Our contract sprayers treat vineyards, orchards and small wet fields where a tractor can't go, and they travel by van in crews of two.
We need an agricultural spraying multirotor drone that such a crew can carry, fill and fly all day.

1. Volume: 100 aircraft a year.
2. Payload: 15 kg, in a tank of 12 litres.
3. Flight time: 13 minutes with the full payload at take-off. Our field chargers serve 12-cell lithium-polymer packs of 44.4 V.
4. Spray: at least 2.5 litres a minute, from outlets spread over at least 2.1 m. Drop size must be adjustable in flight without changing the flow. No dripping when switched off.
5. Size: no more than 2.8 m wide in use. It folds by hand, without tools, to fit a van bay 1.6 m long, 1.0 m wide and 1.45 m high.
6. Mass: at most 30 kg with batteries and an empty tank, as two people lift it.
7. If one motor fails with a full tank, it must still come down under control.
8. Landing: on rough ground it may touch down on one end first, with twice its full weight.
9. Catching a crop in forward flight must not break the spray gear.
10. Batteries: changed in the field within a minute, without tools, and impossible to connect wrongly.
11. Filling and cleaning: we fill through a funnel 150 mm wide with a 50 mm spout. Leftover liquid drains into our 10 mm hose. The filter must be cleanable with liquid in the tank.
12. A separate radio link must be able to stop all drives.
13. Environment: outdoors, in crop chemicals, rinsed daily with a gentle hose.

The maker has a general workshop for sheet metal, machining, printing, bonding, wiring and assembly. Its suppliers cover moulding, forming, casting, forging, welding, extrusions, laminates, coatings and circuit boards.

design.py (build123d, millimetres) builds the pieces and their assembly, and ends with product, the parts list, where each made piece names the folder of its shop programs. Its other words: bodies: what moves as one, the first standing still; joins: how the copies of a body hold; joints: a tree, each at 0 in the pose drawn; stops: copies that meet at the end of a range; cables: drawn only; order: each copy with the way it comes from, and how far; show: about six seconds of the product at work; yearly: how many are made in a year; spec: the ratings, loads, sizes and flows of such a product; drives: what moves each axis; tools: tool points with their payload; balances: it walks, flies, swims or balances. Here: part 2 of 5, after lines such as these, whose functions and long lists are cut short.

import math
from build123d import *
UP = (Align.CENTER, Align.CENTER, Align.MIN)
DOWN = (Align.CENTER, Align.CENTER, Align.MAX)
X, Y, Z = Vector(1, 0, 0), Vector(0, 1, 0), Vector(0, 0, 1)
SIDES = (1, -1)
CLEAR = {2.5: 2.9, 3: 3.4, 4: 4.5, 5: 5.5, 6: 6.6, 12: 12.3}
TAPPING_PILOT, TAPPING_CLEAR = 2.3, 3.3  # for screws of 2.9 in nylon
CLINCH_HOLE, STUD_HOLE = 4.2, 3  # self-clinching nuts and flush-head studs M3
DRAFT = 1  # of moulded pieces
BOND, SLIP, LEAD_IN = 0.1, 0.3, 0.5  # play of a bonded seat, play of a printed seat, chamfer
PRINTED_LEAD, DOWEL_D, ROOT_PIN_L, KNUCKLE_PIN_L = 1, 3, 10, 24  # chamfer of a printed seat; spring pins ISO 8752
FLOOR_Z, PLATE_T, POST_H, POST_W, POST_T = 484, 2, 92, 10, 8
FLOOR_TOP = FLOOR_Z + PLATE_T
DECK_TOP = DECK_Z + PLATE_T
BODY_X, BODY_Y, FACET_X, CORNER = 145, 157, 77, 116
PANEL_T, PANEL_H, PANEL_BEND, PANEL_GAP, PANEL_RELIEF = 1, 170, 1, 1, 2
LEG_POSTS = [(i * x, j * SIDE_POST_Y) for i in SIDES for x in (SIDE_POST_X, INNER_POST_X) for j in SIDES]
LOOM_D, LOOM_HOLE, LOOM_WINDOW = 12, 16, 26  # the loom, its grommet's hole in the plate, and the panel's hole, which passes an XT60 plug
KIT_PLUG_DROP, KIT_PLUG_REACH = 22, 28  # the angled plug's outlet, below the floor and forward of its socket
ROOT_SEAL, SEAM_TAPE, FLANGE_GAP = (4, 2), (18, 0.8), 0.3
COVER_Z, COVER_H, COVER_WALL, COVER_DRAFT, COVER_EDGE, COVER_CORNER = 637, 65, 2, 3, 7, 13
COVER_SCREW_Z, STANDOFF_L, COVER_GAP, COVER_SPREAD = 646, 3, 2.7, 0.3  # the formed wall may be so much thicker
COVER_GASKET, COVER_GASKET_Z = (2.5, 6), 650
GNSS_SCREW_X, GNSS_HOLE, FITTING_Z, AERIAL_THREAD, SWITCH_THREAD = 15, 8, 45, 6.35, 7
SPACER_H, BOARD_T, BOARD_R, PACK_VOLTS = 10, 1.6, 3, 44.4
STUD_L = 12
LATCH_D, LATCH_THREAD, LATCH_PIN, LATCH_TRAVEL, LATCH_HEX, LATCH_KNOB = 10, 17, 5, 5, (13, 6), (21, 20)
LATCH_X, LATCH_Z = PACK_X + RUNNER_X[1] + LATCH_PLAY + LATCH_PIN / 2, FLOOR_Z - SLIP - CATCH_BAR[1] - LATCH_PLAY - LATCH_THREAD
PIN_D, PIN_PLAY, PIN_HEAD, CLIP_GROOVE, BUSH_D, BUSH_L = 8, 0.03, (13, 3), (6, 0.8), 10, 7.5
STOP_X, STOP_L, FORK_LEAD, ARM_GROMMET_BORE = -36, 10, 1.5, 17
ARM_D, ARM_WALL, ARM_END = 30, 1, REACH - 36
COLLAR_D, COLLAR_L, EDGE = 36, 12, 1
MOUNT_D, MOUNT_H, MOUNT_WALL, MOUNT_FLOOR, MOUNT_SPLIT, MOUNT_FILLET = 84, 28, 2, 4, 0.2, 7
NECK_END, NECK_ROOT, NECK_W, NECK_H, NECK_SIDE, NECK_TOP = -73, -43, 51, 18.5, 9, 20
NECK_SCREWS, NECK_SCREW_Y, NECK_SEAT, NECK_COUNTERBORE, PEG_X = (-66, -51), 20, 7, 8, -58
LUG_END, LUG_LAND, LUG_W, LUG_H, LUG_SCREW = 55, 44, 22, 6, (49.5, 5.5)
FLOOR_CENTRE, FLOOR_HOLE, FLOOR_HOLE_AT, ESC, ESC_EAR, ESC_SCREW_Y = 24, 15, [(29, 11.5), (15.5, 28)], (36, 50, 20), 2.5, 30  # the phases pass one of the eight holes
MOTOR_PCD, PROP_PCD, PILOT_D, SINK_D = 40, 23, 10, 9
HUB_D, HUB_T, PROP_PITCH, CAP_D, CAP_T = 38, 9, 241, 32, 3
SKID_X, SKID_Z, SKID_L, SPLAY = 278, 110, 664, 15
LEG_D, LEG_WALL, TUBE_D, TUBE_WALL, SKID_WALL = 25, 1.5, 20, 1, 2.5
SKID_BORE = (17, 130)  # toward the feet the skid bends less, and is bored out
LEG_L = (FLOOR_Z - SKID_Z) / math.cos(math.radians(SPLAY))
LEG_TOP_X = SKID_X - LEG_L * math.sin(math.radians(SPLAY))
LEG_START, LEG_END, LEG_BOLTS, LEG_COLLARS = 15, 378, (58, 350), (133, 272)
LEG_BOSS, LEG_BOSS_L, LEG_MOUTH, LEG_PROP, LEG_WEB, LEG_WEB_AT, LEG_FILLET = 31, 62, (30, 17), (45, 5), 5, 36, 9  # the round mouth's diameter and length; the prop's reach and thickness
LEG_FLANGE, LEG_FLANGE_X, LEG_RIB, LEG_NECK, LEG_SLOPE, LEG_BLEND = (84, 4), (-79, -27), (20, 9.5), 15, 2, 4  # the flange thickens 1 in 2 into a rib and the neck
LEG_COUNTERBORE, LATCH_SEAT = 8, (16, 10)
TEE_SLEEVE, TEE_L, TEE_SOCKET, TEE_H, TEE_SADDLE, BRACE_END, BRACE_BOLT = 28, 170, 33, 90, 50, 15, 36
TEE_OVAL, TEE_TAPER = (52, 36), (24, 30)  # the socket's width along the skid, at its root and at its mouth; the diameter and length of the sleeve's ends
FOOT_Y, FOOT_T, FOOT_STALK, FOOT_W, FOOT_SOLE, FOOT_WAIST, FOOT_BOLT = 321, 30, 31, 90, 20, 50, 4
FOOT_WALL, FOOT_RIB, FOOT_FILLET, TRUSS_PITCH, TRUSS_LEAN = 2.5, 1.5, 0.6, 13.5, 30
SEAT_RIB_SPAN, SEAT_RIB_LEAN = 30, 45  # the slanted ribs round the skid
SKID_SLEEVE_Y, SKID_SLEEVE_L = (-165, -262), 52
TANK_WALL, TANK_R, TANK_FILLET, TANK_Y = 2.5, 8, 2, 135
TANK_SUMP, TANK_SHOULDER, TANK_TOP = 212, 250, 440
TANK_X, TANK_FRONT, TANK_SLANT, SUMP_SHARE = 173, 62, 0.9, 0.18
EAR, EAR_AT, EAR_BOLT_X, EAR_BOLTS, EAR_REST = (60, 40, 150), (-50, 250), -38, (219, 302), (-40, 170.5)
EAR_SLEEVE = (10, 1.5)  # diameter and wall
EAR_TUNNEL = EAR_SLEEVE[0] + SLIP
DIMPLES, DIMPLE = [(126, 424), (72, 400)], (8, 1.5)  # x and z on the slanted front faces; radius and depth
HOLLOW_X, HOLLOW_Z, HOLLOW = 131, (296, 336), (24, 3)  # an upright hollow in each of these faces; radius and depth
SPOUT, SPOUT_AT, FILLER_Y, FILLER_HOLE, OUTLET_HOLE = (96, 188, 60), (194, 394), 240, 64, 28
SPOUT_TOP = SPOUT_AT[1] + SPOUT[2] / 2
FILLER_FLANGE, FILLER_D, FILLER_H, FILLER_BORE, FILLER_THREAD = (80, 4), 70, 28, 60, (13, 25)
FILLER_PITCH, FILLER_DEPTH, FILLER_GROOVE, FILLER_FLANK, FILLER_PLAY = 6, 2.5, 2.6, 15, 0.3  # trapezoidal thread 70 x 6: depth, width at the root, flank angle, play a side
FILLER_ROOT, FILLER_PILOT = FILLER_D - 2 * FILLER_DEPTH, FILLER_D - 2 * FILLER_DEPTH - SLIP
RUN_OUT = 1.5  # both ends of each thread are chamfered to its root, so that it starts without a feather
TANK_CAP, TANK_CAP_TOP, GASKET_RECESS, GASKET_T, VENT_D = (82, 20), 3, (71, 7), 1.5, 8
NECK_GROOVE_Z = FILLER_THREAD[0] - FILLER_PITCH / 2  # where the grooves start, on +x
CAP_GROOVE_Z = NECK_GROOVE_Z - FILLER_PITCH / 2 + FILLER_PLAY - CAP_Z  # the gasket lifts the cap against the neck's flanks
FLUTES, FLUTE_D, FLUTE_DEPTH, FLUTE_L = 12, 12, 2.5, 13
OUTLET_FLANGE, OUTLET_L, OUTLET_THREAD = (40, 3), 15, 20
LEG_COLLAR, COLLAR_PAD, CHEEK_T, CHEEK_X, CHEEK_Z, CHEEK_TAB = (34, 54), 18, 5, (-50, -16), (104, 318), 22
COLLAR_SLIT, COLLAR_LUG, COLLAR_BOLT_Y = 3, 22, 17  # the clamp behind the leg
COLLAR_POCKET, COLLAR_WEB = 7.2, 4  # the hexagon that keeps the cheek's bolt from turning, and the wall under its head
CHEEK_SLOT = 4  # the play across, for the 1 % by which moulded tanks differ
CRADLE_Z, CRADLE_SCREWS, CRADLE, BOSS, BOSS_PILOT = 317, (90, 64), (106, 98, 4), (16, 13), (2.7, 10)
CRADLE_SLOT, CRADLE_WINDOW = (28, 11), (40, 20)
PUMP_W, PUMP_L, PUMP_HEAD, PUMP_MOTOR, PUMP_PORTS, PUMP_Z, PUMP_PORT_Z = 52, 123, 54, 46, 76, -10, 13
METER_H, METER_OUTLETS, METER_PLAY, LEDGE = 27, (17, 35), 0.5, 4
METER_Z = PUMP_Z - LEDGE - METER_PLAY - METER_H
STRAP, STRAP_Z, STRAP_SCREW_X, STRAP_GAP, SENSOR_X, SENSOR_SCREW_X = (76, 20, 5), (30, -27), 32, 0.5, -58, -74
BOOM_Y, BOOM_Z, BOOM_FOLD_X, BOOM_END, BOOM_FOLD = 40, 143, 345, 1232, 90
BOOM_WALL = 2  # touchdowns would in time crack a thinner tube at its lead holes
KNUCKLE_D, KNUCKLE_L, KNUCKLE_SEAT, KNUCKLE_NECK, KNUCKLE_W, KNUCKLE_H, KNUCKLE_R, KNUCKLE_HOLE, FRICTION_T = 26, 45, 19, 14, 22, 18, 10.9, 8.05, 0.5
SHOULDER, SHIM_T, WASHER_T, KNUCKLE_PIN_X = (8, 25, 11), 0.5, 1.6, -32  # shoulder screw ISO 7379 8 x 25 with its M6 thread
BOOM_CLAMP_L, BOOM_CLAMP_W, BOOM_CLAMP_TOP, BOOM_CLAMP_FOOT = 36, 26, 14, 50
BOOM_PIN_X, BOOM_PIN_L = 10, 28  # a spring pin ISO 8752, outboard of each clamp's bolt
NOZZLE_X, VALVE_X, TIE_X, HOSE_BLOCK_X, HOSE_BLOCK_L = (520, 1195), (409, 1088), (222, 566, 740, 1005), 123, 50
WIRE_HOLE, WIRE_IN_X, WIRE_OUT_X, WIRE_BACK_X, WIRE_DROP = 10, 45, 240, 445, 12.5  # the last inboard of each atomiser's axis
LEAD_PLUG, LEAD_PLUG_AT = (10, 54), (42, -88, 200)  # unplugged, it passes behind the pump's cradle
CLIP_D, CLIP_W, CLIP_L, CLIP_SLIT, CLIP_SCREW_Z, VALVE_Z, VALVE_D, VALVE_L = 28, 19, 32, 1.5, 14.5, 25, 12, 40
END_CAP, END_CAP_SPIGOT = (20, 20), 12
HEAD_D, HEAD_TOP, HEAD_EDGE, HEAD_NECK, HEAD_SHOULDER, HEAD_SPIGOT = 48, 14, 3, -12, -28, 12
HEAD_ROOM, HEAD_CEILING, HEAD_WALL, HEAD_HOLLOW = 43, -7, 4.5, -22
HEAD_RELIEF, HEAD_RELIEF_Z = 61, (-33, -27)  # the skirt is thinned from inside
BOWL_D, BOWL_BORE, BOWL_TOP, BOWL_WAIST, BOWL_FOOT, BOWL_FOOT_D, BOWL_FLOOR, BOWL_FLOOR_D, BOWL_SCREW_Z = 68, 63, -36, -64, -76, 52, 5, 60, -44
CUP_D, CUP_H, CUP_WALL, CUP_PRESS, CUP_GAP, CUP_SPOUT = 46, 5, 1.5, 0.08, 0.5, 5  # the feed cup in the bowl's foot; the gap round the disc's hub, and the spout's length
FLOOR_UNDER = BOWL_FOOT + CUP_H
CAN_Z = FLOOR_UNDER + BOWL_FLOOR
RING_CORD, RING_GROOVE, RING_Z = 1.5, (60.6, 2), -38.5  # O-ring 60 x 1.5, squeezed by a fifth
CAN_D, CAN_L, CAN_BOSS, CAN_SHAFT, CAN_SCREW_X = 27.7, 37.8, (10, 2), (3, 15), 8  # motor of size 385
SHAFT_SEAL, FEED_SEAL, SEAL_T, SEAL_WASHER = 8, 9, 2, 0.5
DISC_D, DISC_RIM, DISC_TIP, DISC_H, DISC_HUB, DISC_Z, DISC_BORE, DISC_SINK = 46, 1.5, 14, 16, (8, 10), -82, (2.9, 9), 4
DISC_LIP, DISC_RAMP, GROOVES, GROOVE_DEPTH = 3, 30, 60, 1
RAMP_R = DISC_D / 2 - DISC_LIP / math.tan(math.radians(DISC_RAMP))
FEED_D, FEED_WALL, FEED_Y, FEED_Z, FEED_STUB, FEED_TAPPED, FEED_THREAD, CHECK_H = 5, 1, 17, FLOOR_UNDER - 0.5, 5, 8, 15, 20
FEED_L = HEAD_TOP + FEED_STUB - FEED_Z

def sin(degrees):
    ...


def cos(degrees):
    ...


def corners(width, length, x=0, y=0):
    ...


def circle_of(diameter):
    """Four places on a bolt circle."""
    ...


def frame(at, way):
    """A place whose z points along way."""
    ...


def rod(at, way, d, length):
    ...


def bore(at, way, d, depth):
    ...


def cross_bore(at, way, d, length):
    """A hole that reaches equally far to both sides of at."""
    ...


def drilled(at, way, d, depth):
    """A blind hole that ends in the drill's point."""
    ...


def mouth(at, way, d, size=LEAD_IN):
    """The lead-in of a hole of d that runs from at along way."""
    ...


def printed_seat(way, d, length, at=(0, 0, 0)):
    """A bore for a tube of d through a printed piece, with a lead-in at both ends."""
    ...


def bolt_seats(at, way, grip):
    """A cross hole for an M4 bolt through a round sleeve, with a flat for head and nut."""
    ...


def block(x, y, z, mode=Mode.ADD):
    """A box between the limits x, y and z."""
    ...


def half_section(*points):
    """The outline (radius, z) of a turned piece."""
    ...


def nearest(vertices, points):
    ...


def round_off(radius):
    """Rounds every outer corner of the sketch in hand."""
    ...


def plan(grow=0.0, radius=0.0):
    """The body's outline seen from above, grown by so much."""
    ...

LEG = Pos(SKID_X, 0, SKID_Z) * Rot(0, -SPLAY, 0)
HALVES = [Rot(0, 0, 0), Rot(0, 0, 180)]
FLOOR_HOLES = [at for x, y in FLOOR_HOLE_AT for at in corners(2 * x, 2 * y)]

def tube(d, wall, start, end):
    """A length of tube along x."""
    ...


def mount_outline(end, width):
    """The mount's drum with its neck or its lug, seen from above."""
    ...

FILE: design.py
def make_motor_mount():
    """One of two like halves that clamp the arm tube; the motor stands on top, and its controller lies under the floor."""
    with BuildPart() as mount:
        Cylinder(MOUNT_D / 2, MOUNT_H, align=UP)
        extrude(mount_outline(NECK_END, NECK_W), NECK_H, dir=Z)
        extrude(mount_outline(LUG_END, LUG_W), LUG_H, dir=Z)
        with BuildSketch(Plane.YZ.offset(NECK_ROOT)):  # the neck's sloping shoulders
            for side in SIDES:
                Polygon(*[(side * NECK_W / 2, NECK_SIDE), (side * NECK_W / 2, NECK_H), (side * NECK_TOP / 2, NECK_H)][::side], align=None)
        extrude(amount=NECK_END - NECK_ROOT, mode=Mode.SUBTRACT)
        block((NECK_END, LUG_LAND), (-MOUNT_D, MOUNT_D), (0, MOUNT_SPLIT), Mode.SUBTRACT)
        bore((0, 0, 0), Z, MOUNT_D - 2 * MOUNT_WALL, MOUNT_H - MOUNT_FLOOR)
        bore((NECK_END, 0, 0), X, ARM_D, -NECK_END)
        for x in NECK_SCREWS:
            bore((x, NECK_SCREW_Y, 0), Z, CLEAR[4], NECK_H)
            bore((x, NECK_SCREW_Y, NECK_SEAT), Z, NECK_COUNTERBORE, NECK_H)
            bore((x, -NECK_SCREW_Y, 0), Z, 4, NECK_H)
        bore((*LUG_SCREW, 0), Z, CLEAR[4], LUG_H)
        bore((LUG_SCREW[0], -LUG_SCREW[1], 0), Z, 4, LUG_H)
        bore((PEG_X, 0, 0), Z, 4, NECK_H)
        with Locations(Plane.XY.offset(MOUNT_H - MOUNT_FLOOR).reverse()):
            with Locations(*circle_of(MOTOR_PCD)):
                CounterSinkHole(CLEAR[4] / 2, SINK_D / 2, MOUNT_FLOOR, 90)
        for side in SIDES:
            bore((0, side * ESC_SCREW_Y, MOUNT_H), -Z, 3, MOUNT_FLOOR)
        for x, y in FLOOR_HOLES:
            bore((x, y, MOUNT_H), -Z, FLOOR_HOLE, MOUNT_FLOOR)
        bore((0, 0, MOUNT_H), -Z, FLOOR_CENTRE, MOUNT_FLOOR)
    return mount.part


def make_propeller_cap():
    with BuildPart() as cap:
        Cylinder(CAP_D / 2, CAP_T, align=UP)
        Hole(PILOT_D / 2)
        with Locations(*circle_of(PROP_PCD)):
            Hole(CLEAR[3] / 2)
    return cap.part


# ---------------------------------------------------------------- landing gear

LATCH_AT = (LATCH_X - LEG_TOP_X, LATCH_Z - FLOOR_Z)  # under the leg socket's arm


def under_flange(depth):
    """The corners of a leg socket's flange, from its inner end down its slope to that depth."""
    start = LEG_FLANGE_X[1] - LEG_RIB[0] - LEG_SLOPE * (LEG_RIB[1] - LEG_FLANGE[1])
    return [(LEG_FLANGE_X[0], 0), (LEG_FLANGE_X[0], -LEG_FLANGE[1]), (start, -LEG_FLANGE[1]), (start + LEG_SLOPE * (depth - LEG_FLANGE[1]), -depth)]


def leg_flange_section():
    """The flange seen from the front. Its rib takes the leg's fore-and-aft moment to the outer screws."""
    points = [*under_flange(LEG_RIB[1]), (LEG_FLANGE_X[1], -LEG_RIB[1]), (LEG_FLANGE_X[1], 0)]
    with BuildSketch(Plane.XZ) as section:
        Polygon(*points, align=None)
        fillet(nearest(section.vertices(), points[2:3]), LEG_FILLET)
        fillet(nearest(section.vertices(), points[3:5]), LEG_BLEND)
    return section.sketch


def leg_socket_outline(web):
    """A leg socket seen from the front: flange, solid neck and boss. A bar reaches out past the middle of the pack and props the wing; the web under it goes on to carry the latch."""
    down, across, (reach, bar), (x, z) = Vector(sin(SPLAY), -cos(SPLAY)), Vector(cos(SPLAY), sin(SPLAY)), LEG_PROP, LATCH_AT
    neck, knee = (((depth * sin(SPLAY) + side * LEG_BOSS / 2) / cos(SPLAY), -depth) for side, depth in ((-1, LEG_NECK), (1, bar)))
    *tip, foot = (tuple(down * along + across * side * LEG_BOSS / 2)[:2] for side, along in ((-1, LEG_BOSS_L), (1, LEG_BOSS_L), (1, LEG_WEB_AT)))
    inner, end, top = under_flange(LEG_NECK), x + LATCH_SEAT[0] / 2, z + LATCH_SEAT[1]
    outer, hollows = ([foot, (x - LATCH_SEAT[0], z), (end, z), (end, top), (reach, top)], [foot, (reach, top)]) if web else ([knee, (reach, -bar)], [knee])
    with BuildSketch(Plane.XZ) as side:
        Polygon(*inner, neck, *tip, *outer, (reach, 0), align=None)
        fillet(nearest(side.vertices(), [inner[2], neck, *hollows]), LEG_FILLET)
    return side.sketch


def make_leg_socket():
    """Its top bears under the bottom plate, with the leg's axis through the origin."""
    down, (x, z), seat, shoulder = Vector(sin(SPLAY), 0, -cos(SPLAY)), LATCH_AT, LATCH_SEAT[0] / 2, LEG_BOSS_L - LEG_MOUTH[1]
    with BuildPart() as socket:
        Box(4 * LEG_BOSS_L, LEG_BOSS, 4 * LEG_BOSS_L)
        extrude(leg_flange_section(), LEG_FLANGE[0] / 2, both=True)
        fillet([edge for edge in socket.edges() if abs(abs(edge.center().Y) - LEG_BOSS / 2) < 0.01 and edge.length < LEG_BOSS_L], LEG_BLEND)
        extrude(leg_socket_outline(False), LEG_FLANGE[0], both=True, mode=Mode.INTERSECT)
        extrude(leg_socket_outline(True), LEG_WEB / 2, both=True)
        block((x - seat, x + seat), (-seat, seat), (z, z + LATCH_SEAT[1]))
        bore(down * shoulder, down, 2 * LEG_BOSS, LEG_BOSS)
        rod(down * shoulder, down, *LEG_MOUTH)
        bore(down * (LEG_L - LEG_END), down, LEG_D + BOND, LEG_BOSS_L)
        mouth(down * LEG_BOSS_L, -down, LEG_D + BOND)
        cross_bore(down * (LEG_L - LEG_BOLTS[1]), Y, CLEAR[4], LEG_BOSS)
        bore((x, 0, z), Z, LATCH_D, LATCH_SEAT[1])
        for post_x, y in LEG_POSTS[:4]:
            bore((post_x - LEG_TOP_X, y, 0), -Z, CLEAR[4], LEG_FLANGE[1])
            bore((post_x - LEG_TOP_X, y, -LEG_FLANGE[1]), -Z, LEG_COUNTERBORE, LEG_RIB[1])
    return socket.part


def make_leg():
    with BuildPart() as leg:
        tube(LEG_D, LEG_WALL, LEG_START, LEG_END)
        cross_bore((LEG_BOLTS[0], 0, 0), Z, CLEAR[4], 2 * LEG_D)
        cross_bore((LEG_BOLTS[1], 0, 0), Y, CLEAR[4], 2 * LEG_D)
    return leg.part


def make_skid():
    with BuildPart() as skid:
        tube(TUBE_D, SKID_WALL, -SKID_L / 2, SKID_L / 2)
        for side in SIDES:  # the holes lie level, where a landing strains the tube least
            for x in (BOOM_Y, FOOT_Y - FOOT_BOLT):
                cross_bore((side * x, 0, 0), Y, CLEAR[4], 2 * TUBE_D)
            drilled((side * SKID_L / 2, 0, 0), -X * side, *SKID_BORE)
    return skid.part


def make_brace():
    with BuildPart() as brace:
        tube(TUBE_D, TUBE_WALL, BRACE_END - SKID_X, SKID_X - BRACE_END)
        for side in SIDES:
            cross_bore((side * (SKID_X - BRACE_BOLT), 0, 0), Y, CLEAR[4], 2 * TUBE_D)
    return brace.part


def make_leg_tee():
    """Joins leg, skid and brace; the brace goes into its saddle from below. The socket is oval against a landing on two feet, and its bolt lies where that strains it least."""
    up, across, seat = Vector(-sin(SPLAY), 0, cos(SPLAY)), Vector(cos(SPLAY), 0, sin(SPLAY)), TUBE_D + SLIP
    with BuildPart() as tee:
        rod((0, -TEE_L / 2, 0), Y, TEE_SLEEVE, TEE_L)
        for side in SIDES:  # the sleeve's ends taper, so that the skid bends into it gently
            with BuildSketch():
                Polygon(*[(TEE_SLEEVE / 2, side * (TEE_L / 2 - TEE_TAPER[1])), (TEE_SLEEVE / 2, side * TEE_L / 2), (TEE_TAPER[0] / 2, side * TEE_L / 2)][::side], align=None)
            revolve(axis=Axis.Y, mode=Mode.SUBTRACT)
        for along, width in zip((-8, TEE_H), TEE_OVAL):
            with BuildSketch(Plane(up * along, x_dir=Y, z_dir=up)):
                Ellipse(width / 2, TEE_SOCKET / 2)
        loft()
        with BuildSketch(Plane.YZ) as saddle:
            RectangleRounded(TEE_SLEEVE + 1, TEE_SLEEVE + 1, 9)
        extrude(amount=-TEE_SADDLE)
        printed_seat(Y, TUBE_D, TEE_L)
        bore(up * LEG_START, up, LEG_D + SLIP, TEE_H)
        mouth(up * TEE_H, -up, LEG_D + SLIP, PRINTED_LEAD)
        bore((SLIP - BRACE_END, 0, 0), -X, seat, TEE_SADDLE)
        block((-TEE_SADDLE, SLIP - BRACE_END), (-seat / 2, seat / 2), (-TEE_SLEEVE, 0), Mode.SUBTRACT)
        bolt_seats(up * LEG_BOLTS[0], across, TEE_SOCKET - 1)
        cross_bore((-BRACE_BOLT, 0, 0), Y, CLEAR[4], TEE_SOCKET)
        for side in SIDES:
            bolt_seats((0, side * BOOM_Y, 0), X, TEE_SLEEVE - 1)
    return tee.part


def foot_outline(inset):
    """A foot seen from the front: sole, stalk and the round top."""
    half, stalk = FOOT_W / 2, FOOT_STALK / 2
    points = [(half, 0), (half, FOOT_SOLE), (stalk, FOOT_WAIST), (stalk, SKID_Z)]
    with BuildSketch() as outline:
        Polygon(*points, *[(-x, z) for x, z in reversed(points)], align=None)
        fillet([v for v in outline.vertices() if v.Y < SKID_Z], 5)
        with Locations((0, SKID_Z)):
            Circle(stalk)
        if inset:
            offset(amount=-inset)
    return outline.sketch


def foot_as_moulded():
    """Stands on z = 0; it is cored from +y, where the skid goes in between eight ribs, which share a landing's drag round the crown."""
    back, seat, truss = Plane.XZ.offset(-FOOT_T / 2), TUBE_D / 2 - BOND, FOOT_SOLE + FOOT_WALL / 2
    with BuildPart() as foot:
        with BuildSketch(back):
            add(foot_outline(0))
        extrude(amount=FOOT_T, taper=DRAFT / 2)
        with BuildSketch(back.offset(FOOT_T)):  # the truss in the sole
            add(foot_outline(FOOT_WALL))
            Rectangle(FOOT_W, 2 * truss - FOOT_RIB, mode=Mode.INTERSECT)
            for k in range(6):
                with Locations(((k - 2.5) * TRUSS_PITCH, truss / 2 + 0.5)):
                    Rectangle(FOOT_RIB, FOOT_WAIST, rotation=TRUSS_LEAN * SIDES[k % 2], mode=Mode.SUBTRACT)
            round_off(FOOT_FILLET)
        extrude(amount=-FOOT_T - 1, taper=DRAFT / 2, mode=Mode.SUBTRACT)
        with BuildSketch(back):
            add(foot_outline(FOOT_WALL))
            Rectangle(FOOT_W, 2 * truss + FOOT_RIB, mode=Mode.SUBTRACT)
            Rectangle(FOOT_RIB, 3 * SKID_Z, mode=Mode.SUBTRACT)
            with Locations((0, SKID_Z - seat - FOOT_RIB / 2)):
                Rectangle(FOOT_W, FOOT_RIB, mode=Mode.SUBTRACT)
            with Locations((0, SKID_Z)):
                Rectangle(FOOT_W, FOOT_RIB, mode=Mode.SUBTRACT)
                for side in SIDES:
                    Rectangle(SEAT_RIB_SPAN, FOOT_RIB, rotation=side * SEAT_RIB_LEAN, mode=Mode.SUBTRACT)
                Circle(seat + SLIP + 0.1)
            round_off(FOOT_FILLET)
        extrude(amount=FOOT_T - FOOT_WALL, taper=DRAFT / 2, mode=Mode.SUBTRACT)
    return foot.part


def make_foot():
    with BuildPart() as foot:
        add(foot_as_moulded())
        cross_bore((0, FOOT_BOLT, SKID_Z), X, CLEAR[4], FOOT_W)
    return foot.part


def clip(length, top):
    """A slit ring along x that one screw draws shut on a tube of 20."""
    with BuildSketch(Plane.YZ) as section:
        Circle(CLIP_D / 2)
        RectangleRounded(CLIP_W, top, 2, align=(Align.CENTER, Align.MIN))
        Circle((TUBE_D + BOND) / 2, mode=Mode.SUBTRACT)
        Rectangle(CLIP_SLIT, top, align=(Align.CENTER, Align.MIN), mode=Mode.SUBTRACT)
    extrude(section.sketch, length / 2, both=True)
    bore((0, 0, CLIP_SCREW_Z), -Y, TAPPING_CLEAR, CLIP_W)
    bore((0, 0, CLIP_SCREW_Z), Y, TAPPING_PILOT, CLIP_W)


def make_skid_sleeve():
    with BuildPart() as sleeve:
        clip(SKID_SLEEVE_L, CLIP_SCREW_Z + 5)
    return sleeve.part


# ---------------------------------------------------------------- tank and pump

def tank_body(inset):
    """The tank's outer body, or with inset the room inside it; z as in the drone."""
    def level(z, share=1.0):
        side = TANK_X - max(z - TANK_SHOULDER, 0) * math.tan(math.radians(SPLAY))
        quarter = [(TANK_FRONT, TANK_Y - TANK_R), (side, TANK_Y - TANK_R - (side - TANK_FRONT) * TANK_SLANT)]
        return [(i * x * share, j * y * share, z) for x, y in quarter for i in SIDES for j in SIDES]

    def at_a_root(edge):
        at = edge.center()
        on_back = abs(at.Y - TANK_Y + inset) < 0.01 and abs(at.X) < SPOUT[0] / 2 + 1 and abs(at.Z - SPOUT_AT[1]) < SPOUT[2] / 2 + 1
        on_side = abs((abs(at.X) - TANK_X) * cos(SPLAY) + (at.Z - TANK_SHOULDER) * sin(SPLAY) - TANK_R + inset) < 0.01
        return on_back or on_side and abs(at.Y) < EAR[1] / 2 + 1 and TANK_SHOULDER + TANK_R < at.Z < TANK_TOP - 2 * TANK_R

    def hollow(side, x, z, radius, depth):
        """The centre of a ball that dents a slanted front face so deep."""
        out = Vector(side * TANK_SLANT, -1, 0).normalized()
        return Vector(side * x, TANK_R - TANK_Y + (x - TANK_FRONT) * TANK_SLANT + TANK_R / out.Y, z) + out * (radius - depth)

    with BuildPart() as body:
        ConvexPolyhedron(level(TANK_SUMP + TANK_R, SUMP_SHARE) + level(TANK_SHOULDER) + level(TANK_TOP - TANK_R))
        offset(amount=TANK_R - inset, kind=Kind.ARC)
        for place, size in (*((half * LEG * Pos(EAR_AT[0], 0, EAR_AT[1]), EAR) for half in HALVES), (Pos(0, *SPOUT_AT), SPOUT)):
            with BuildPart(mode=Mode.PRIVATE) as bulge:
                with Locations(place):
                    Box(*(v - 2 * inset for v in size))
                fillet(bulge.edges(), TANK_R - inset)
            add(bulge.part)
        fillet(body.edges().filter_by(at_a_root), TANK_FILLET + inset)
        for half in HALVES:
            for along in EAR_BOLTS:
                cross_bore((half * LEG * Pos(EAR_BOLT_X, 0, along)).position, Y, EAR_TUNNEL + 2 * inset, 2 * EAR[1])
        with Locations(*[hollow(side, *at, *DIMPLE) for at in DIMPLES for side in SIDES]):
            Sphere(DIMPLE[0] + inset, mode=Mode.SUBTRACT)
        with BuildPart(mode=Mode.PRIVATE) as grip:
            with BuildSketch(Plane.YZ):
                SlotCenterToCenter(HOLLOW_Z[1] - HOLLOW_Z[0], 2 * (HOLLOW[0] + inset), rotation=90)
                split(bisect_by=Plane.YZ, keep=Keep.BOTTOM)
            revolve(axis=Axis.Z)
        with Locations(*[hollow(side, HOLLOW_X, sum(HOLLOW_Z) / 2, *HOLLOW) for side in SIDES]):
            add(grip.part, mode=Mode.SUBTRACT)
    return body.part


def make_tank():
    with BuildPart() as tank:
        add(tank_body(0))
        add(tank_body(TANK_WALL), mode=Mode.SUBTRACT)
        cross_bore((0, FILLER_Y, SPOUT_TOP), Z, FILLER_HOLE, 4 * TANK_WALL)
        cross_bore((0, 0, TANK_SUMP), Z, OUTLET_HOLE, 4 * TANK_WALL)
    return tank.part


def filler_groove(root, way):
    """One turn of the filler thread's groove, which starts on +x at z = 0. It opens from the diameter root outward (1) or inward (-1)."""
    depth = FILLER_DEPTH + LEAD_IN
    narrow, wide = FILLER_GROOVE / 2, FILLER_GROOVE / 2 + depth * math.tan(math.radians(FILLER_FLANK))
    with BuildPart(mode=Mode.PRIVATE) as turn:
        with BuildLine() as path:
            Helix(FILLER_PITCH, FILLER_PITCH, root / 2)
        sweep(half_section((root / 2, -narrow), (root / 2 + way * depth, -wide), (root / 2 + way * depth, wide), (root / 2, narrow)), path.line, is_frenet=True)
    return turn.part


def make_filler_neck():
    """Spin-welded on the spout. A plain pilot squares the cap up before the coarse thread takes it."""
    spigot, neck, pilot, (low, high) = (FILLER_HOLE - SLIP) / 2, FILLER_D / 2, FILLER_PILOT / 2, FILLER_THREAD
    with BuildPart() as filler:
        revolve(half_section((FILLER_BORE / 2, -TANK_WALL), (spigot, -TANK_WALL), (spigot, 0), (FILLER_FLANGE[0] / 2, 0), (FILLER_FLANGE[0] / 2, FILLER_FLANGE[1]),
                             (pilot, FILLER_FLANGE[1]), (pilot, low), (neck, low + RUN_OUT), (neck, high - RUN_OUT), (pilot, high), (pilot, FILLER_H), (FILLER_BORE / 2, FILLER_H)), Axis.Z)
        groove = filler_groove(FILLER_ROOT, 1)
        for turn in range(3):
            with Locations((0, 0, turn * FILLER_PITCH + NECK_GROOVE_Z)):
                add(groove, mode=Mode.SUBTRACT)
    return filler.part


def make_tank_cap():
    """Its floor lies on z = 0, over the gasket; the hole in the middle takes the breather. It holds by a turn and a third, and is off in two."""
    outer, core, recess, rim = TANK_CAP[0] / 2, FILLER_ROOT / 2 + FILLER_PLAY, GASKET_RECESS[0] / 2, TANK_CAP_TOP - TANK_CAP[1]
    with BuildPart() as cap:
        revolve(half_section((VENT_D / 2, 0), (recess, 0), (recess, -GASKET_RECESS[1]), (core, -GASKET_RECESS[1] - RUN_OUT), (core, rim + RUN_OUT), (recess, rim), (outer, rim),
                             (outer, TANK_CAP_TOP - EDGE), (outer - EDGE, TANK_CAP_TOP), (VENT_D / 2, TANK_CAP_TOP)), Axis.Z)
        groove = filler_groove(FILLER_D + 2 * FILLER_PLAY, -1)
        for turn in range(3):
            with Locations((0, 0, turn * FILLER_PITCH + CAP_GROOVE_Z)):
                add(groove, mode=Mode.SUBTRACT)
        with Locations((0, 0, TANK_CAP_TOP)):
            with PolarLocations(outer + FLUTE_D / 2 - FLUTE_DEPTH, FLUTES):
                Cylinder(FLUTE_D / 2, FLUTE_L, align=DOWN, mode=Mode.SUBTRACT)
    return cap.part


def make_cap_gasket():
    with BuildPart() as gasket:
        Cylinder(FILLER_D / 2, GASKET_T, align=UP)
        Hole(FILLER_BORE / 2)
    return gasket.part


def make_tank_outlet():
    """Spin-welded under the sump; M20 x 1.5 for the tank's valve."""
    spigot, flange, thread = (OUTLET_HOLE - SLIP) / 2, OUTLET_FLANGE[0] / 2, OUTLET_THREAD / 2
    with BuildPart() as outlet:
        revolve(half_section((thread, -OUTLET_L), (OUTLET_HOLE / 2, -OUTLET_L), (OUTLET_HOLE / 2, -OUTLET_FLANGE[1]), (flange, -OUTLET_FLANGE[1]), (flange, 0), (spigot, 0), (spigot, TANK_WALL),
                             (thread, TANK_WALL)), Axis.Z)
    return outlet.part


def make_tank_boss():
    with BuildPart() as boss:
        Cylinder(BOSS[0] / 2, BOSS[1], align=UP)
        drilled((0, 0, BOSS[1]), -Z, *BOSS_PILOT)
    return boss.part


def make_leg_collar():
    """A bolt draws it shut on the leg (z), which has no hole where a landing bends it. Its pad lies flush with the tank's ear, and carries the cheek on a captive bolt."""
    face, end = EAR[1] / 2, LEG_COLLAR[1] / 2
    with BuildPart() as collar:
        Cylinder(LEG_COLLAR[0] / 2, LEG_COLLAR[1])
        chamfer(collar.edges().filter_by(GeomType.CIRCLE), 2)
        with BuildSketch(), Locations((0, -face)):
            RectangleRounded(COLLAR_PAD, face + COLLAR_LUG, 2, align=(Align.CENTER, Align.MIN))
        extrude(amount=CHEEK_TAB / 2, both=True)
        printed_seat(Z, LEG_D, LEG_COLLAR[1])
        block((-COLLAR_SLIT / 2, COLLAR_SLIT / 2), (0, COLLAR_LUG), (-end, end), Mode.SUBTRACT)
        bolt_seats((0, COLLAR_BOLT_Y, 0), X, COLLAR_PAD)
        bore((0, 0, 0), -Y, CLEAR[4], face)
        with BuildSketch(Plane(frame((0, 0, 0), Y))):
            RegularPolygon(COLLAR_POCKET / 2, 6, major_radius=False)
        extrude(amount=COLLAR_WEB - face, mode=Mode.SUBTRACT)
    return collar.part


def cheek(play):
    """Bolted before a leg (y). The tank's ear lies against its back, so that the tank slides out to the rear; the ear's sleeves have so much play across."""
    with BuildPart() as plate:
        with BuildSketch() as outline:
            Polygon((CHEEK_X[1], CHEEK_Z[0]), (CHEEK_X[1], CHEEK_Z[1]), (CHEEK_X[0], CHEEK_Z[1]), (CHEEK_X[0], LEG_COLLARS[0] + 2 * CHEEK_TAB), (CHEEK_X[1] - 10, CHEEK_Z[0]), align=None)
            with Locations(*[(COLLAR_PAD / 2, along) for along in LEG_COLLARS]):
                Rectangle(COLLAR_PAD - CHEEK_X[1], 2 * CHEEK_TAB, align=(Align.MAX, Align.CENTER))
            fillet(outline.vertices(), 3)
            with Locations(*[(EAR_BOLT_X, along) for along in EAR_BOLTS]):
                if play:
                    SlotCenterToCenter(play, EAR_TUNNEL, mode=Mode.SUBTRACT)
                else:
                    Circle(EAR_TUNNEL / 2, mode=Mode.SUBTRACT)
        extrude(amount=CHEEK_T)
        with Locations(EAR_REST, *[(0, along) for along in LEG_COLLARS]):
            Hole(CLEAR[4] / 2)
    return plate.part


def make_locating_cheek():
    """Its round holes fix the tank."""
    return cheek(0)


def make_tank_cheek():
    """Its slots let the tank be wider or narrower."""
    return cheek(CHEEK_SLOT)


def make_ear_sleeve():
    """It runs through cheek and ear. The bolt is drawn tight on it, so that neither plastic is squeezed, and the tank hangs on its smooth outside."""
    with BuildPart() as sleeve:
        tube(*EAR_SLEEVE, 0, CHEEK_T + EAR[1])
    return sleeve.part


def make_pump_cradle():
    """Its back lies on y = 0. The pump stands on the upper ledge, the flow meter on the lower."""
    face, side_x = -CRADLE[2], PUMP_W / 2 + SLIP
    tip = face - PUMP_W + STRAP_GAP
    with BuildPart() as cradle:
        with BuildSketch(Plane.XZ):
            RectangleRounded(*CRADLE[:2], 8)
            with Locations((SENSOR_X, 0)):
                RectangleRounded(2 * (SENSOR_X - SENSOR_SCREW_X + 8), 22, 4)
        extrude(amount=CRADLE[2])
        for top, depth in ((PUMP_Z, 30), (METER_Z, 8)):
            block((-side_x, side_x), (face - depth, face), (top - LEDGE, top))
        for side in SIDES:
            for z in STRAP_Z:
                block((side * side_x, side * STRAP[0] / 2), (tip, face), (z - STRAP[1] / 2, z + STRAP[1] / 2))
                bore((side * STRAP_SCREW_X, tip, z), Y, TAPPING_PILOT, 14)
        with BuildSketch(Plane.YZ):
            with Locations(*[(face - CRADLE_SLOT[0] / 2 - LEDGE, z) for z in STRAP_Z]):
                SlotOverall(*CRADLE_SLOT)
        extrude(amount=CRADLE[0], both=True, mode=Mode.SUBTRACT)
        with BuildSketch(Plane.XZ):
            with Locations(*[(0, z) for z in (PUMP_Z + PUMP_HEAD / 2 - LEDGE, STRAP_Z[1])]):
                RectangleRounded(*CRADLE_WINDOW, 6)
        extrude(amount=CRADLE[2], mode=Mode.SUBTRACT)
        for x, z in corners(*CRADLE_SCREWS):
            bore((x, 0, z), -Y, 4, CRADLE[2])
        rod((SENSOR_SCREW_X, 0, 0), Y, 8, 5)
        cross_bore((SENSOR_SCREW_X, 0, 0), Y, TAPPING_PILOT, 12)
        bore((SENSOR_X, 0, 0), -Y, 10 + SLIP, CRADLE[2])
    return cradle.part


def make_pump_strap():
    with BuildPart() as strap:
        with BuildSketch():
            RectangleRounded(*STRAP[:2], 3)
        extrude(amount=STRAP[2])
        chamfer(strap.edges().group_by(Axis.Z)[-1], 1)
        with GridLocations(2 * STRAP_SCREW_X, 0, 2, 1):
            Hole(TAPPING_CLEAR / 2)
    return strap.part


# ---------------------------------------------------------------- boom

def make_boom_centre():
    with BuildPart() as boom:
        tube(TUBE_D, BOOM_WALL, KNUCKLE_SEAT - BOOM_FOLD_X, BOOM_FOLD_X - KNUCKLE_SEAT)
        for side in SIDES:
            cross_bore((side * SKID_X, 0, 0), Y, CLEAR[4], 2 * TUBE_D)
            for x in (SKID_X + BOOM_PIN_X, BOOM_FOLD_X + KNUCKLE_PIN_X):
                cross_bore((side * x, 0, 0), Z, DOWEL_D, 2 * TUBE_D)
            bore((side * WIRE_IN_X, 0, 0), Z, WIRE_HOLE, TUBE_D)
            bore((side * WIRE_OUT_X, 0, 0), Y, WIRE_HOLE, TUBE_D)
    return boom.part


def make_boom_wing():
    with BuildPart() as boom:
        tube(TUBE_D, BOOM_WALL, BOOM_FOLD_X + KNUCKLE_SEAT, BOOM_END)
        cross_bore((BOOM_FOLD_X - KNUCKLE_PIN_X, 0, 0), Z, DOWEL_D, 2 * TUBE_D)
        bore((WIRE_BACK_X, 0, 0), -Z, WIRE_HOLE, TUBE_D)
        for x in NOZZLE_X:
            cross_bore((x, 0, 0), Z, CLEAR[4], 2 * TUBE_D)
            bore((x - WIRE_DROP, 0, 0), -Z, WIRE_HOLE, TUBE_D)
    return boom.part


def make_boom_clamp():
    """Holds the boom (x) across the tee's sleeve (y). A spring pin keeps the boom from rolling under its folded wings."""
    drop = BOOM_Z - SKID_Z
    with BuildPart() as clamp:
        with BuildSketch(Plane.XZ) as outline:
            with Locations((0, BOOM_CLAMP_TOP)):
                Rectangle(BOOM_CLAMP_L, BOOM_CLAMP_TOP + BOOM_CLAMP_FOOT, align=(Align.CENTER, Align.MAX))
            fillet(outline.vertices().group_by(Axis.Y)[0], 12)
        extrude(amount=BOOM_CLAMP_W / 2, both=True)
        fillet(clamp.edges().filter_by(Axis.X).group_by(Axis.Z)[-1], 7)
        printed_seat(X, TUBE_D, BOOM_CLAMP_L)
        printed_seat(Y, TEE_SLEEVE, BOOM_CLAMP_W, (0, 0, -drop))
        cross_bore((0, 0, 0), Y, CLEAR[4], BOOM_CLAMP_W)
        cross_bore((0, 0, -drop), X, CLEAR[4], BOOM_CLAMP_L)
        bore((BOOM_PIN_X, 0, BOOM_CLAMP_TOP), -Z, DOWEL_D, BOOM_CLAMP_TOP + drop)
    return clamp.part


def make_boom_knuckle():
    """Half of the boom's fold about z. The square corner of its lug stops the boom straight, the lug's side stops it folded."""
    half = KNUCKLE_W / 2
    with BuildPart() as knuckle:
        with BuildSketch(Plane.XY.offset(-KNUCKLE_H / 2)) as lug:
            with Locations((-KNUCKLE_NECK, 0)):
                Rectangle(KNUCKLE_NECK + half, KNUCKLE_W, align=(Align.MIN, Align.CENTER))
            fillet(nearest(lug.vertices(), [(half, half)]), KNUCKLE_R)
        extrude(amount=KNUCKLE_H)
        block((-half, half), (-half, half), (-FRICTION_T / 2, KNUCKLE_H), Mode.SUBTRACT)
        cross = dict(rotation=(0, 90, 0), mode=Mode.INTERSECT)
        Cylinder(KNUCKLE_D / 2, 2 * KNUCKLE_L, **cross)
        rod((-KNUCKLE_L, 0, 0), X, KNUCKLE_D, KNUCKLE_L - KNUCKLE_NECK)
        bore((-KNUCKLE_SEAT, 0, 0), -X, TUBE_D + BOND, KNUCKLE_L)
        chamfer(knuckle.edges().filter_by(GeomType.CIRCLE).filter_by(lambda e: abs(e.arc_center.X + KNUCKLE_L) < 0.01), LEAD_IN)
        cross_bore((0, 0, 0), Z, KNUCKLE_HOLE, KNUCKLE_D)
        cross_bore((KNUCKLE_PIN_X, 0, 0), Z, DOWEL_D, 2 * KNUCKLE_D)
    return knuckle.part

def make_boom_end_cap():
    """Its round end leads clips and atomisers on to the tube."""
    spigot, outer = (TUBE_D - SLIP) / 2 - BOOM_WALL, END_CAP[0] / 2
    with BuildPart() as cap:
        revolve(half_section((0, 0), (spigot - 2, 0), (spigot - 2, -END_CAP_SPIGOT), (spigot - EDGE, -END_CAP_SPIGOT), (spigot, 2 * EDGE - END_CAP_SPIGOT), (spigot, 0), (outer, 0),
                             (outer, END_CAP[1]), (0, END_CAP[1])), Axis.Z)
        fillet(cap.edges().sort_by(Axis.Z)[-1], 7)
    return cap.part


def valve_holder(length):
    """A clip whose jaws also grip a fitting of 12."""
    with BuildPart() as holder:
        clip(length, VALVE_Z + 4)
        cross_bore((0, 0, VALVE_Z), X, VALVE_D + BOND, length)
    return holder.part


def make_valve_clip():
    return valve_holder(CLIP_L)


def make_hose_block():
    return valve_holder(HOSE_BLOCK_L)


def make_atomiser_head():
    """The boom (x) runs through its crown, and a bolt draws it up into it. The feed tube is screwed right through, so that no wet joint lies in the motor's room."""
    spigot, crown, room, rim, groove = (BOWL_BORE - BOND) / 2, HEAD_D / 2, HEAD_ROOM / 2, BOWL_TOP - HEAD_SPIGOT, RING_GROOVE[0] / 2
    upper, lower = (RING_Z + side * RING_GROOVE[1] / 2 for side in SIDES)
    with BuildPart() as head:
        revolve(half_section((0, HEAD_TOP), (crown, HEAD_TOP), (crown, HEAD_NECK), (BOWL_D / 2, HEAD_SHOULDER), (BOWL_D / 2, BOWL_TOP), (spigot, BOWL_TOP), (spigot, upper), (groove, upper),
                             (groove, lower), (spigot, lower), (spigot, rim + LEAD_IN), (spigot - LEAD_IN, rim), (spigot - HEAD_WALL, rim), (spigot - HEAD_WALL, HEAD_HOLLOW),
                             (room, HEAD_NECK - EDGE), (room, HEAD_CEILING), (0, HEAD_CEILING)), Axis.Z)
        fillet(head.edges().sort_by(Axis.Z)[-1], HEAD_EDGE)
        bore((0, 0, HEAD_RELIEF_Z[0]), Z, HEAD_RELIEF, HEAD_RELIEF_Z[1] - HEAD_RELIEF_Z[0])
        cross_bore((0, 0, 0), X, TUBE_D + BOND, BOWL_D)
        cross_bore((0, 0, BOWL_SCREW_Z), X, TAPPING_PILOT, BOWL_D)
        bore((0, 0, 0), Z, CLEAR[4], HEAD_TOP)
        bore((0, FEED_Y, HEAD_CEILING), Z, FEED_D, HEAD_TOP - HEAD_CEILING)
        bore((0, FEED_Y, HEAD_CEILING), Z, FEED_D + SLIP, HEAD_TOP - HEAD_CEILING - FEED_TAPPED)
    return head.part


def make_atomiser_bowl():
    """Its floor centres the motor by its boss, and holds a seal round the shaft and one round the feed tube. The recess in its foot takes the feed cup."""
    boss, seal, way_out, step = (CAN_BOSS[0] + BOND) / 2, SHAFT_SEAL / 2, CAN_SHAFT[0] / 2 + 1, CAN_Z - CAN_BOSS[1] - BOND
    with BuildPart() as bowl:
        revolve(half_section((way_out, FLOOR_UNDER), (CUP_D / 2, FLOOR_UNDER), (CUP_D / 2, BOWL_FOOT + LEAD_IN), (CUP_D / 2 + LEAD_IN, BOWL_FOOT), (BOWL_FOOT_D / 2, BOWL_FOOT), (BOWL_D / 2, BOWL_WAIST),
                             (BOWL_D / 2, BOWL_TOP), (BOWL_BORE / 2 + EDGE / 2, BOWL_TOP), (BOWL_BORE / 2, BOWL_TOP - EDGE), (BOWL_BORE / 2, BOWL_WAIST), (BOWL_FLOOR_D / 2, CAN_Z), (boss, CAN_Z),
                             (boss, step), (seal, step), (seal, step - SEAL_T), (way_out, step - SEAL_T)), Axis.Z)
        for side in SIDES:
            bore((side * CAN_SCREW_X, 0, FLOOR_UNDER), Z, CLEAR[2.5], BOWL_FLOOR)
        bore((0, FEED_Y, FLOOR_UNDER), Z, FEED_D + SLIP, BOWL_FLOOR)
        bore((0, FEED_Y, CAN_Z), -Z, FEED_SEAL, SEAL_T)
        cross_bore((0, 0, BOWL_SCREW_Z), X, TAPPING_CLEAR, 2 * BOWL_D)
    return bowl.part


def make_feed_cup():
    """Its rim bears on z = 0. The feed tube fills it, and it empties through the ring gap between its spout and the disc's hub, evenly all round."""
    rim, inner, way = (CUP_D + CUP_PRESS) / 2, CUP_D / 2 - CUP_WALL, DISC_HUB[0] / 2 + CUP_GAP
    floor, tip = CUP_WALL - CUP_H, -CUP_H - CUP_SPOUT
    with BuildPart() as cup:
        revolve(half_section((way, tip), (way + CUP_WALL, tip), (way + CUP_WALL, -CUP_H), (rim, -CUP_H), (rim, -LEAD_IN), (rim - LEAD_IN, 0), (inner, 0), (inner, floor), (way, floor)), Axis.Z)
    return cup.part


def make_atomiser_disc():
    """Liquid runs down round its hub, spreads over its floor, on z = 0, and climbs the ramp in vee grooves, which end in teeth and part it into even threads. It is pressed on the motor's knurled shaft."""
    hub, slope = DISC_HUB[0] / 2, math.degrees(math.atan2(DISC_LIP - GROOVE_DEPTH, DISC_D / 2 - RAMP_R))
    with BuildPart() as disc:
        revolve(half_section((0, -DISC_H), (DISC_TIP / 2, -DISC_H), (DISC_D / 2, -DISC_RIM), (DISC_D / 2, DISC_LIP), (RAMP_R, 0), (hub, 0), (hub, DISC_HUB[1]),
                             (DISC_SINK / 2, DISC_HUB[1]), (0, DISC_HUB[1] - 0.3 * DISC_SINK)), Axis.Z)
        drilled((0, 0, DISC_HUB[1]), -Z, *DISC_BORE)
        with BuildPart(mode=Mode.PRIVATE) as groove:  # as a pointed cutter of 90 degrees leaves it
            with BuildSketch(Plane((0, 0, 0), x_dir=Y, z_dir=(cos(slope), 0, sin(slope)))):
                Polygon((0, 0), *[(side * GROOVE_DEPTH / math.sqrt(cos(2 * slope)), GROOVE_DEPTH) for side in SIDES], align=None)
            extrude(amount=2.5 * DISC_LIP)
        with PolarLocations(RAMP_R, GROOVES):
            add(groove.part, mode=Mode.SUBTRACT)
    return disc.part


def make_feed_tube():
    with BuildPart() as feed:
        tube(FEED_D, FEED_WALL, 0, FEED_L)
    return feed.part


# ---------------------------------------------------------------- bought parts

CAP_HEADS = {2.5: (4.5, 2), 3: (5.5, 2.5), 4: (7, 3), 5: (8.5, 4), 6: (10, 5)}  # ISO 4762: head, key
BUTTON_HEADS = {3: (5.7, 1.65, 2), 4: (7.6, 2.2, 2.5), 6: (10.5, 3.3, 4)}  # ISO 7380: head, height, key
HEXAGON_HEADS = {4: (7, 2.8)}  # ISO 4017: across flats, height
PAN_HEADS = {2.9: (5.5, 2.4), 3.5: (6.6, 2.9)}
NUTS = {3: (5.5, 2.4, 4), 4: (7, 3.2, 5), 5: (8, 4.4, 6.2), 6: (10, 5.2, 7), AERIAL_THREAD: (8, 2, 2), SWITCH_THREAD: (10, 2, 2), 12: (18, 6, 6)}  # across flats, hexagon, height


def hexagon(across, low, high, mode=Mode.ADD):
    with BuildSketch(Plane.XY.offset(low)) as outline:
        RegularPolygon(across / 2, 6, major_radius=False)
    extrude(outline.sketch, high - low, mode=mode)


def make_cap_screw(d, length):
    head, key = CAP_HEADS[d]
    with BuildPart() as screw:
        revolve(half_section((0, -length), (d / 2, -length), (d / 2, 0), (head / 2, 0), (head / 2, 0.9 * d), (0.45 * head, d), (0, d)), Axis.Z)
        hexagon(key, 0.45 * d, d, Mode.SUBTRACT)
    return screw.part


def make_hexagon_bolt(d, length):
    across, height = HEXAGON_HEADS[d]
    with BuildPart() as bolt:
        Cylinder(d / 2, length, align=DOWN)
        hexagon(across, 0, height)
    return bolt.part


def make_button_screw(d, length):
    head, height, key = BUTTON_HEADS[d]
    with BuildPart() as screw:
        revolve(half_section((0, -length), (d / 2, -length), (d / 2, 0), (head / 2, 0), (head / 2, 0.15 * height), (0.4 * head, 0.6 * height), (0.24 * head, height), (0, height)), Axis.Z)
        hexagon(key, 0.3 * height, height, Mode.SUBTRACT)
    return screw.part


def make_countersunk_screw(d, length):
    with BuildPart() as screw:
        revolve(half_section((0, -length), (d / 2, -length), (d / 2, -0.62 * d), (1.12 * d, 0), (0, 0)), Axis.Z)
        hexagon(0.625 * d, -0.45 * d, 0, Mode.SUBTRACT)
    return screw.part


def make_tapping_screw(d, length):
    head, height = PAN_HEADS[d]
    with BuildPart() as screw:
        revolve(half_section((0, -length), (0.1 * d, -length), (d / 2, 0.8 * d - length), (d / 2, 0), (head / 2, 0), (head / 2, 0.6 * height), (0.33 * head, height), (0, height)), Axis.Z)
        with Locations(Pos(0, 0, height), Pos(0, 0, height) * Rot(0, 0, 90)):
            Box(d, 0.7, height, mode=Mode.SUBTRACT)
    return screw.part


def make_latch_body():
    """An index plunger's hexagon seats on z = 0; its thread points to -z."""
    with BuildPart() as body:
        Cylinder(LATCH_D / 2, LATCH_THREAD, align=DOWN)
        chamfer(body.edges().group_by(Axis.Z)[0], 0.6)
        hexagon(LATCH_HEX[0], 0, LATCH_HEX[1])
        Hole(LATCH_PIN / 2 + 0.03)
    return body.part


def make_latch_pin():
    """Drawn out, where its spring holds it."""
    pin, tip, low, (knob, height) = LATCH_PIN / 2, -LATCH_THREAD - LATCH_TRAVEL, LATCH_HEX[1] + SLIP, LATCH_KNOB
    with BuildPart() as plunger:
        revolve(half_section((0, tip), (pin - 0.4, tip), (pin, tip + 0.4), (pin, low), (0.3 * knob, low), (0.3 * knob, low + 0.35 * height), (knob / 2, low + 0.6 * height), (knob / 2, low + height),
                             (0, low + height)), Axis.Z)
        fillet(plunger.edges().filter_by(GeomType.CIRCLE).sort_by(Axis.Z)[-1], 6)
    return plunger.part


def make_stop_screw():
    with BuildPart() as screw:  # ISO 4026 M5
        revolve(half_section((0, -STOP_L), (1.9, -STOP_L), (2.5, 0.6 - STOP_L), (2.5, 0), (0, 0)), Axis.Z)
        hexagon(2.5, -3.9, 0, Mode.SUBTRACT)
    return screw.part


def make_stop_nut():
    with BuildPart() as nut:  # ISO 4035 M5
        hexagon(8, 0, 2.5)
        Hole(2.5)
    return nut.part


def make_spring_pin(length):
    with BuildPart() as pin:  # ISO 8752
        Cylinder(DOWEL_D / 2, length, align=DOWN)
        chamfer(pin.edges().filter_by(GeomType.CIRCLE), 0.3)
        Hole(DOWEL_D / 2 - 0.6)
        block((-0.18, 0.18), (-DOWEL_D, 0), (-length, 0), Mode.SUBTRACT)
    return pin.part


def make_shoulder_screw():
    d, length, thread = SHOULDER
    with BuildPart() as screw:  # ISO 7379
        revolve(half_section((0, -length - thread), (3, -length - thread), (3, -length), (d / 2, -length), (d / 2, 0), (6.5, 0), (6.5, 5), (6, 5.5), (0, 5.5)), Axis.Z)
        hexagon(4, 2.2, 5.5, Mode.SUBTRACT)
    return screw.part


def make_nut(d):
    across, flats, height = NUTS[d]
    with BuildPart() as nut:
        hexagon(across, 0, flats)
        Cylinder(0.46 * across, height, align=UP)
        Hole(d / 2)
    return nut.part


def make_ring(inner, outer, low, high):
    """A washer, insert or plain ring."""
    with BuildPart() as ring:
        revolve(half_section((inner / 2, low), (outer / 2, low), (outer / 2, high), (inner / 2, high)), Axis.Z)
    return ring.part


def make_turned(*points):
    """A bought part that is round."""
    with BuildPart() as part:
        revolve(half_section(*points), Axis.Z)
    return part.part


def make_clinch_nut():
    return make_turned((1.5, -0.9), (CLINCH_HOLE / 2, -0.9), (CLINCH_HOLE / 2, 0), (3.15, 0), (3.15, 1.5), (1.5, 1.5))


def make_clinch_stud():
    """Its head lies flush with the sheet's face, on z = 0."""
    return make_turned((0, 0), (STUD_HOLE / 2, 0), (STUD_HOLE / 2, STUD_L - 0.4), (STUD_HOLE / 2 - 0.4, STUD_L), (0, STUD_L))


def make_board_spacer():
    with BuildPart() as spacer:
        hexagon(5.5, 0, SPACER_H)
        Hole(1.5)
    return spacer.part


def make_circlip():
    with BuildPart() as circlip:  # DIN 6799 6
        Cylinder(6, 0.7, align=UP)
        Hole(CLIP_GROOVE[0] / 2)
        block((0, 6), (-2.6, 2.6), (0, 0.7), Mode.SUBTRACT)
    return circlip.part


def make_pivot_bush():
    return make_turned((PIN_D / 2, 1 - BUSH_L), (BUSH_D / 2, 1 - BUSH_L), (BUSH_D / 2, 0), (7.5, 0), (7.5, 1), (PIN_D / 2, 1))


def make_grommet():
    hole, cable = LOOM_HOLE / 2, LOOM_D / 2
    return make_turned((cable, -PANEL_T - 2), (hole, -PANEL_T - 2), (hole + 1, -PANEL_T), (hole, -PANEL_T), (hole, 0), (10.5, 0), (10, 2), (cable, 2))


def make_root_seal():
    with BuildPart() as seal:
        Box(ROOT_SEAL[0], POST_H, ROOT_SEAL[1], align=UP)
    return seal.part


def make_corner_tape():
    """Stuck inside, over the seam between two panels above the deck."""
    with BuildPart() as tape:
        with BuildSketch():
            add(plan(-PANEL_T))
            add(plan(-PANEL_T - SEAM_TAPE[1]), mode=Mode.SUBTRACT)
            with Locations((CORNER, BODY_X - PANEL_T)):
                Circle(SEAM_TAPE[0] / 2, mode=Mode.INTERSECT)
        extrude(amount=(FLOOR_TOP + PANEL_H - DECK_TOP) / 2, both=True)
    return tape.part


def make_cover_gasket():
    with BuildPart() as gasket:
        with BuildSketch():
            add(plan(COVER_GASKET[0], COVER_CORNER - COVER_WALL + COVER_GASKET[0] - COVER_GAP))
            add(plan(), mode=Mode.SUBTRACT)
        extrude(amount=COVER_GASKET[1])
    return gasket.part


def make_lip_seal(shaft, outer):
    return make_turned((shaft / 2 - 0.1, SEAL_T / 2), (shaft / 2 + 0.4, 0), (outer / 2, 0), (outer / 2, SEAL_T), (shaft / 2 + 0.4, SEAL_T))


def make_bowl_ring():
    with BuildPart() as ring:
        Torus((RING_GROOVE[0] + BOWL_BORE) / 4, RING_CORD / 2)
    return ring.part


def make_tube_grommet(outer, inner, hole, cable):
    """A grommet bent to the wall of a tube along x, in a hole that opens to +z."""
    with BuildPart() as grommet:
        for d, low, high in ((hole + 4, outer / 2, outer / 2 + 1.5), (hole, inner / 2, outer / 2), (hole + 1.5, inner / 2 - 1.5, inner / 2)):
            with BuildPart(mode=Mode.PRIVATE) as layer:
                tube(2 * high, high - low, -hole, hole)
                Cylinder(d / 2, outer, align=UP, mode=Mode.INTERSECT)
            add(layer.part)
        bore((0, 0, 0), Z, cable, outer)
    return grommet.part


def make_vent(d, wall):
    """It snaps into a hole of d; its head bears on z = 0."""
    hole = d / 2  # the membrane or flap inside is left out
    return make_turned((0, -wall - 2), (hole - 0.5, -wall - 2), (hole + 0.5, -wall - 0.3), (hole + 0.5, -wall), (hole, -wall), (hole, 0), (hole + 2, 0), (hole + 1, 1.5), (0, 1.5))


def make_gland():
    with BuildPart() as gland:  # M12 x 1.5
        revolve(half_section((0, -8), (6, -8), (6, 5.5), (8.3, 5.5), (8.3, 17), (6, 22), (0, 22)), Axis.Z)
        hexagon(15, 0, 3.5)
        Hole(3.5)
    return gland.part


def make_kit_plug():
    """A panel socket with an angled plug, whose lead leaves along x. It is short enough to come off above the tank."""
    with BuildPart() as plug:
        revolve(half_section((0, -10), (6, -10), (6, 0), (9, 0), (9, 4), (8, 4), (8, 14), (7, 14), (7, KIT_PLUG_DROP + 5), (5, KIT_PLUG_DROP + 7), (0, KIT_PLUG_DROP + 7)), Axis.Z)
        rod((0, 0, KIT_PLUG_DROP), X, 12, KIT_PLUG_REACH - 8)
        rod((0, 0, KIT_PLUG_DROP), X, 9, KIT_PLUG_REACH)
    return plug.part


def make_lead_plug():
    (d, length), neck = LEAD_PLUG, LEAD_PLUG[0] / 2 - 2
    return make_turned((0, 0), (neck, 0), (d / 2, 8), (d / 2, length - 8), (neck, length), (0, length))


def make_lamp():
    return make_turned((0, -10), (6, -10), (6, 0), (10, 0), (10, 16), (14, 20), (14, 32), (11, 38), (5, 41), (0, 41))


def make_arming_switch():
    return make_turned((0, -16), (3, -16), (3, -7), (SWITCH_THREAD / 2, -7), (SWITCH_THREAD / 2, 0), (6, 0), (6, 2), (3, 2), (3, 7), (0, 7))


def make_satellite_antenna():
    with BuildPart() as antenna:
        revolve(half_section((0, 0), (23, 0), (23, 7), (36, 15), (36, 19), (30, 22), (0, 23)), Axis.Z)
        fillet(antenna.edges().filter_by(GeomType.CIRCLE).group_by(SortBy.RADIUS)[-1], 2)
        for side in SIDES:
            bore((side * GNSS_SCREW_X, 0, 0), Z, 3, 6)
    return antenna.part


def make_aerial(side):
    """A whip on an SMA bulkhead (z), folded down (-y) along the body's corner, to one side of the arm."""
    with BuildPart() as aerial:
        with BuildLine():
            FilletPolyline((0, 0, 0), (0, 0, 12), (side * 17, 8, 13), (side * 22, -100, 12), radius=6)
        with BuildSketch():
            Circle(4.5)
        sweep()
        rod((0, 0, 0), -Z, AERIAL_THREAD, 8)
    return aerial.part
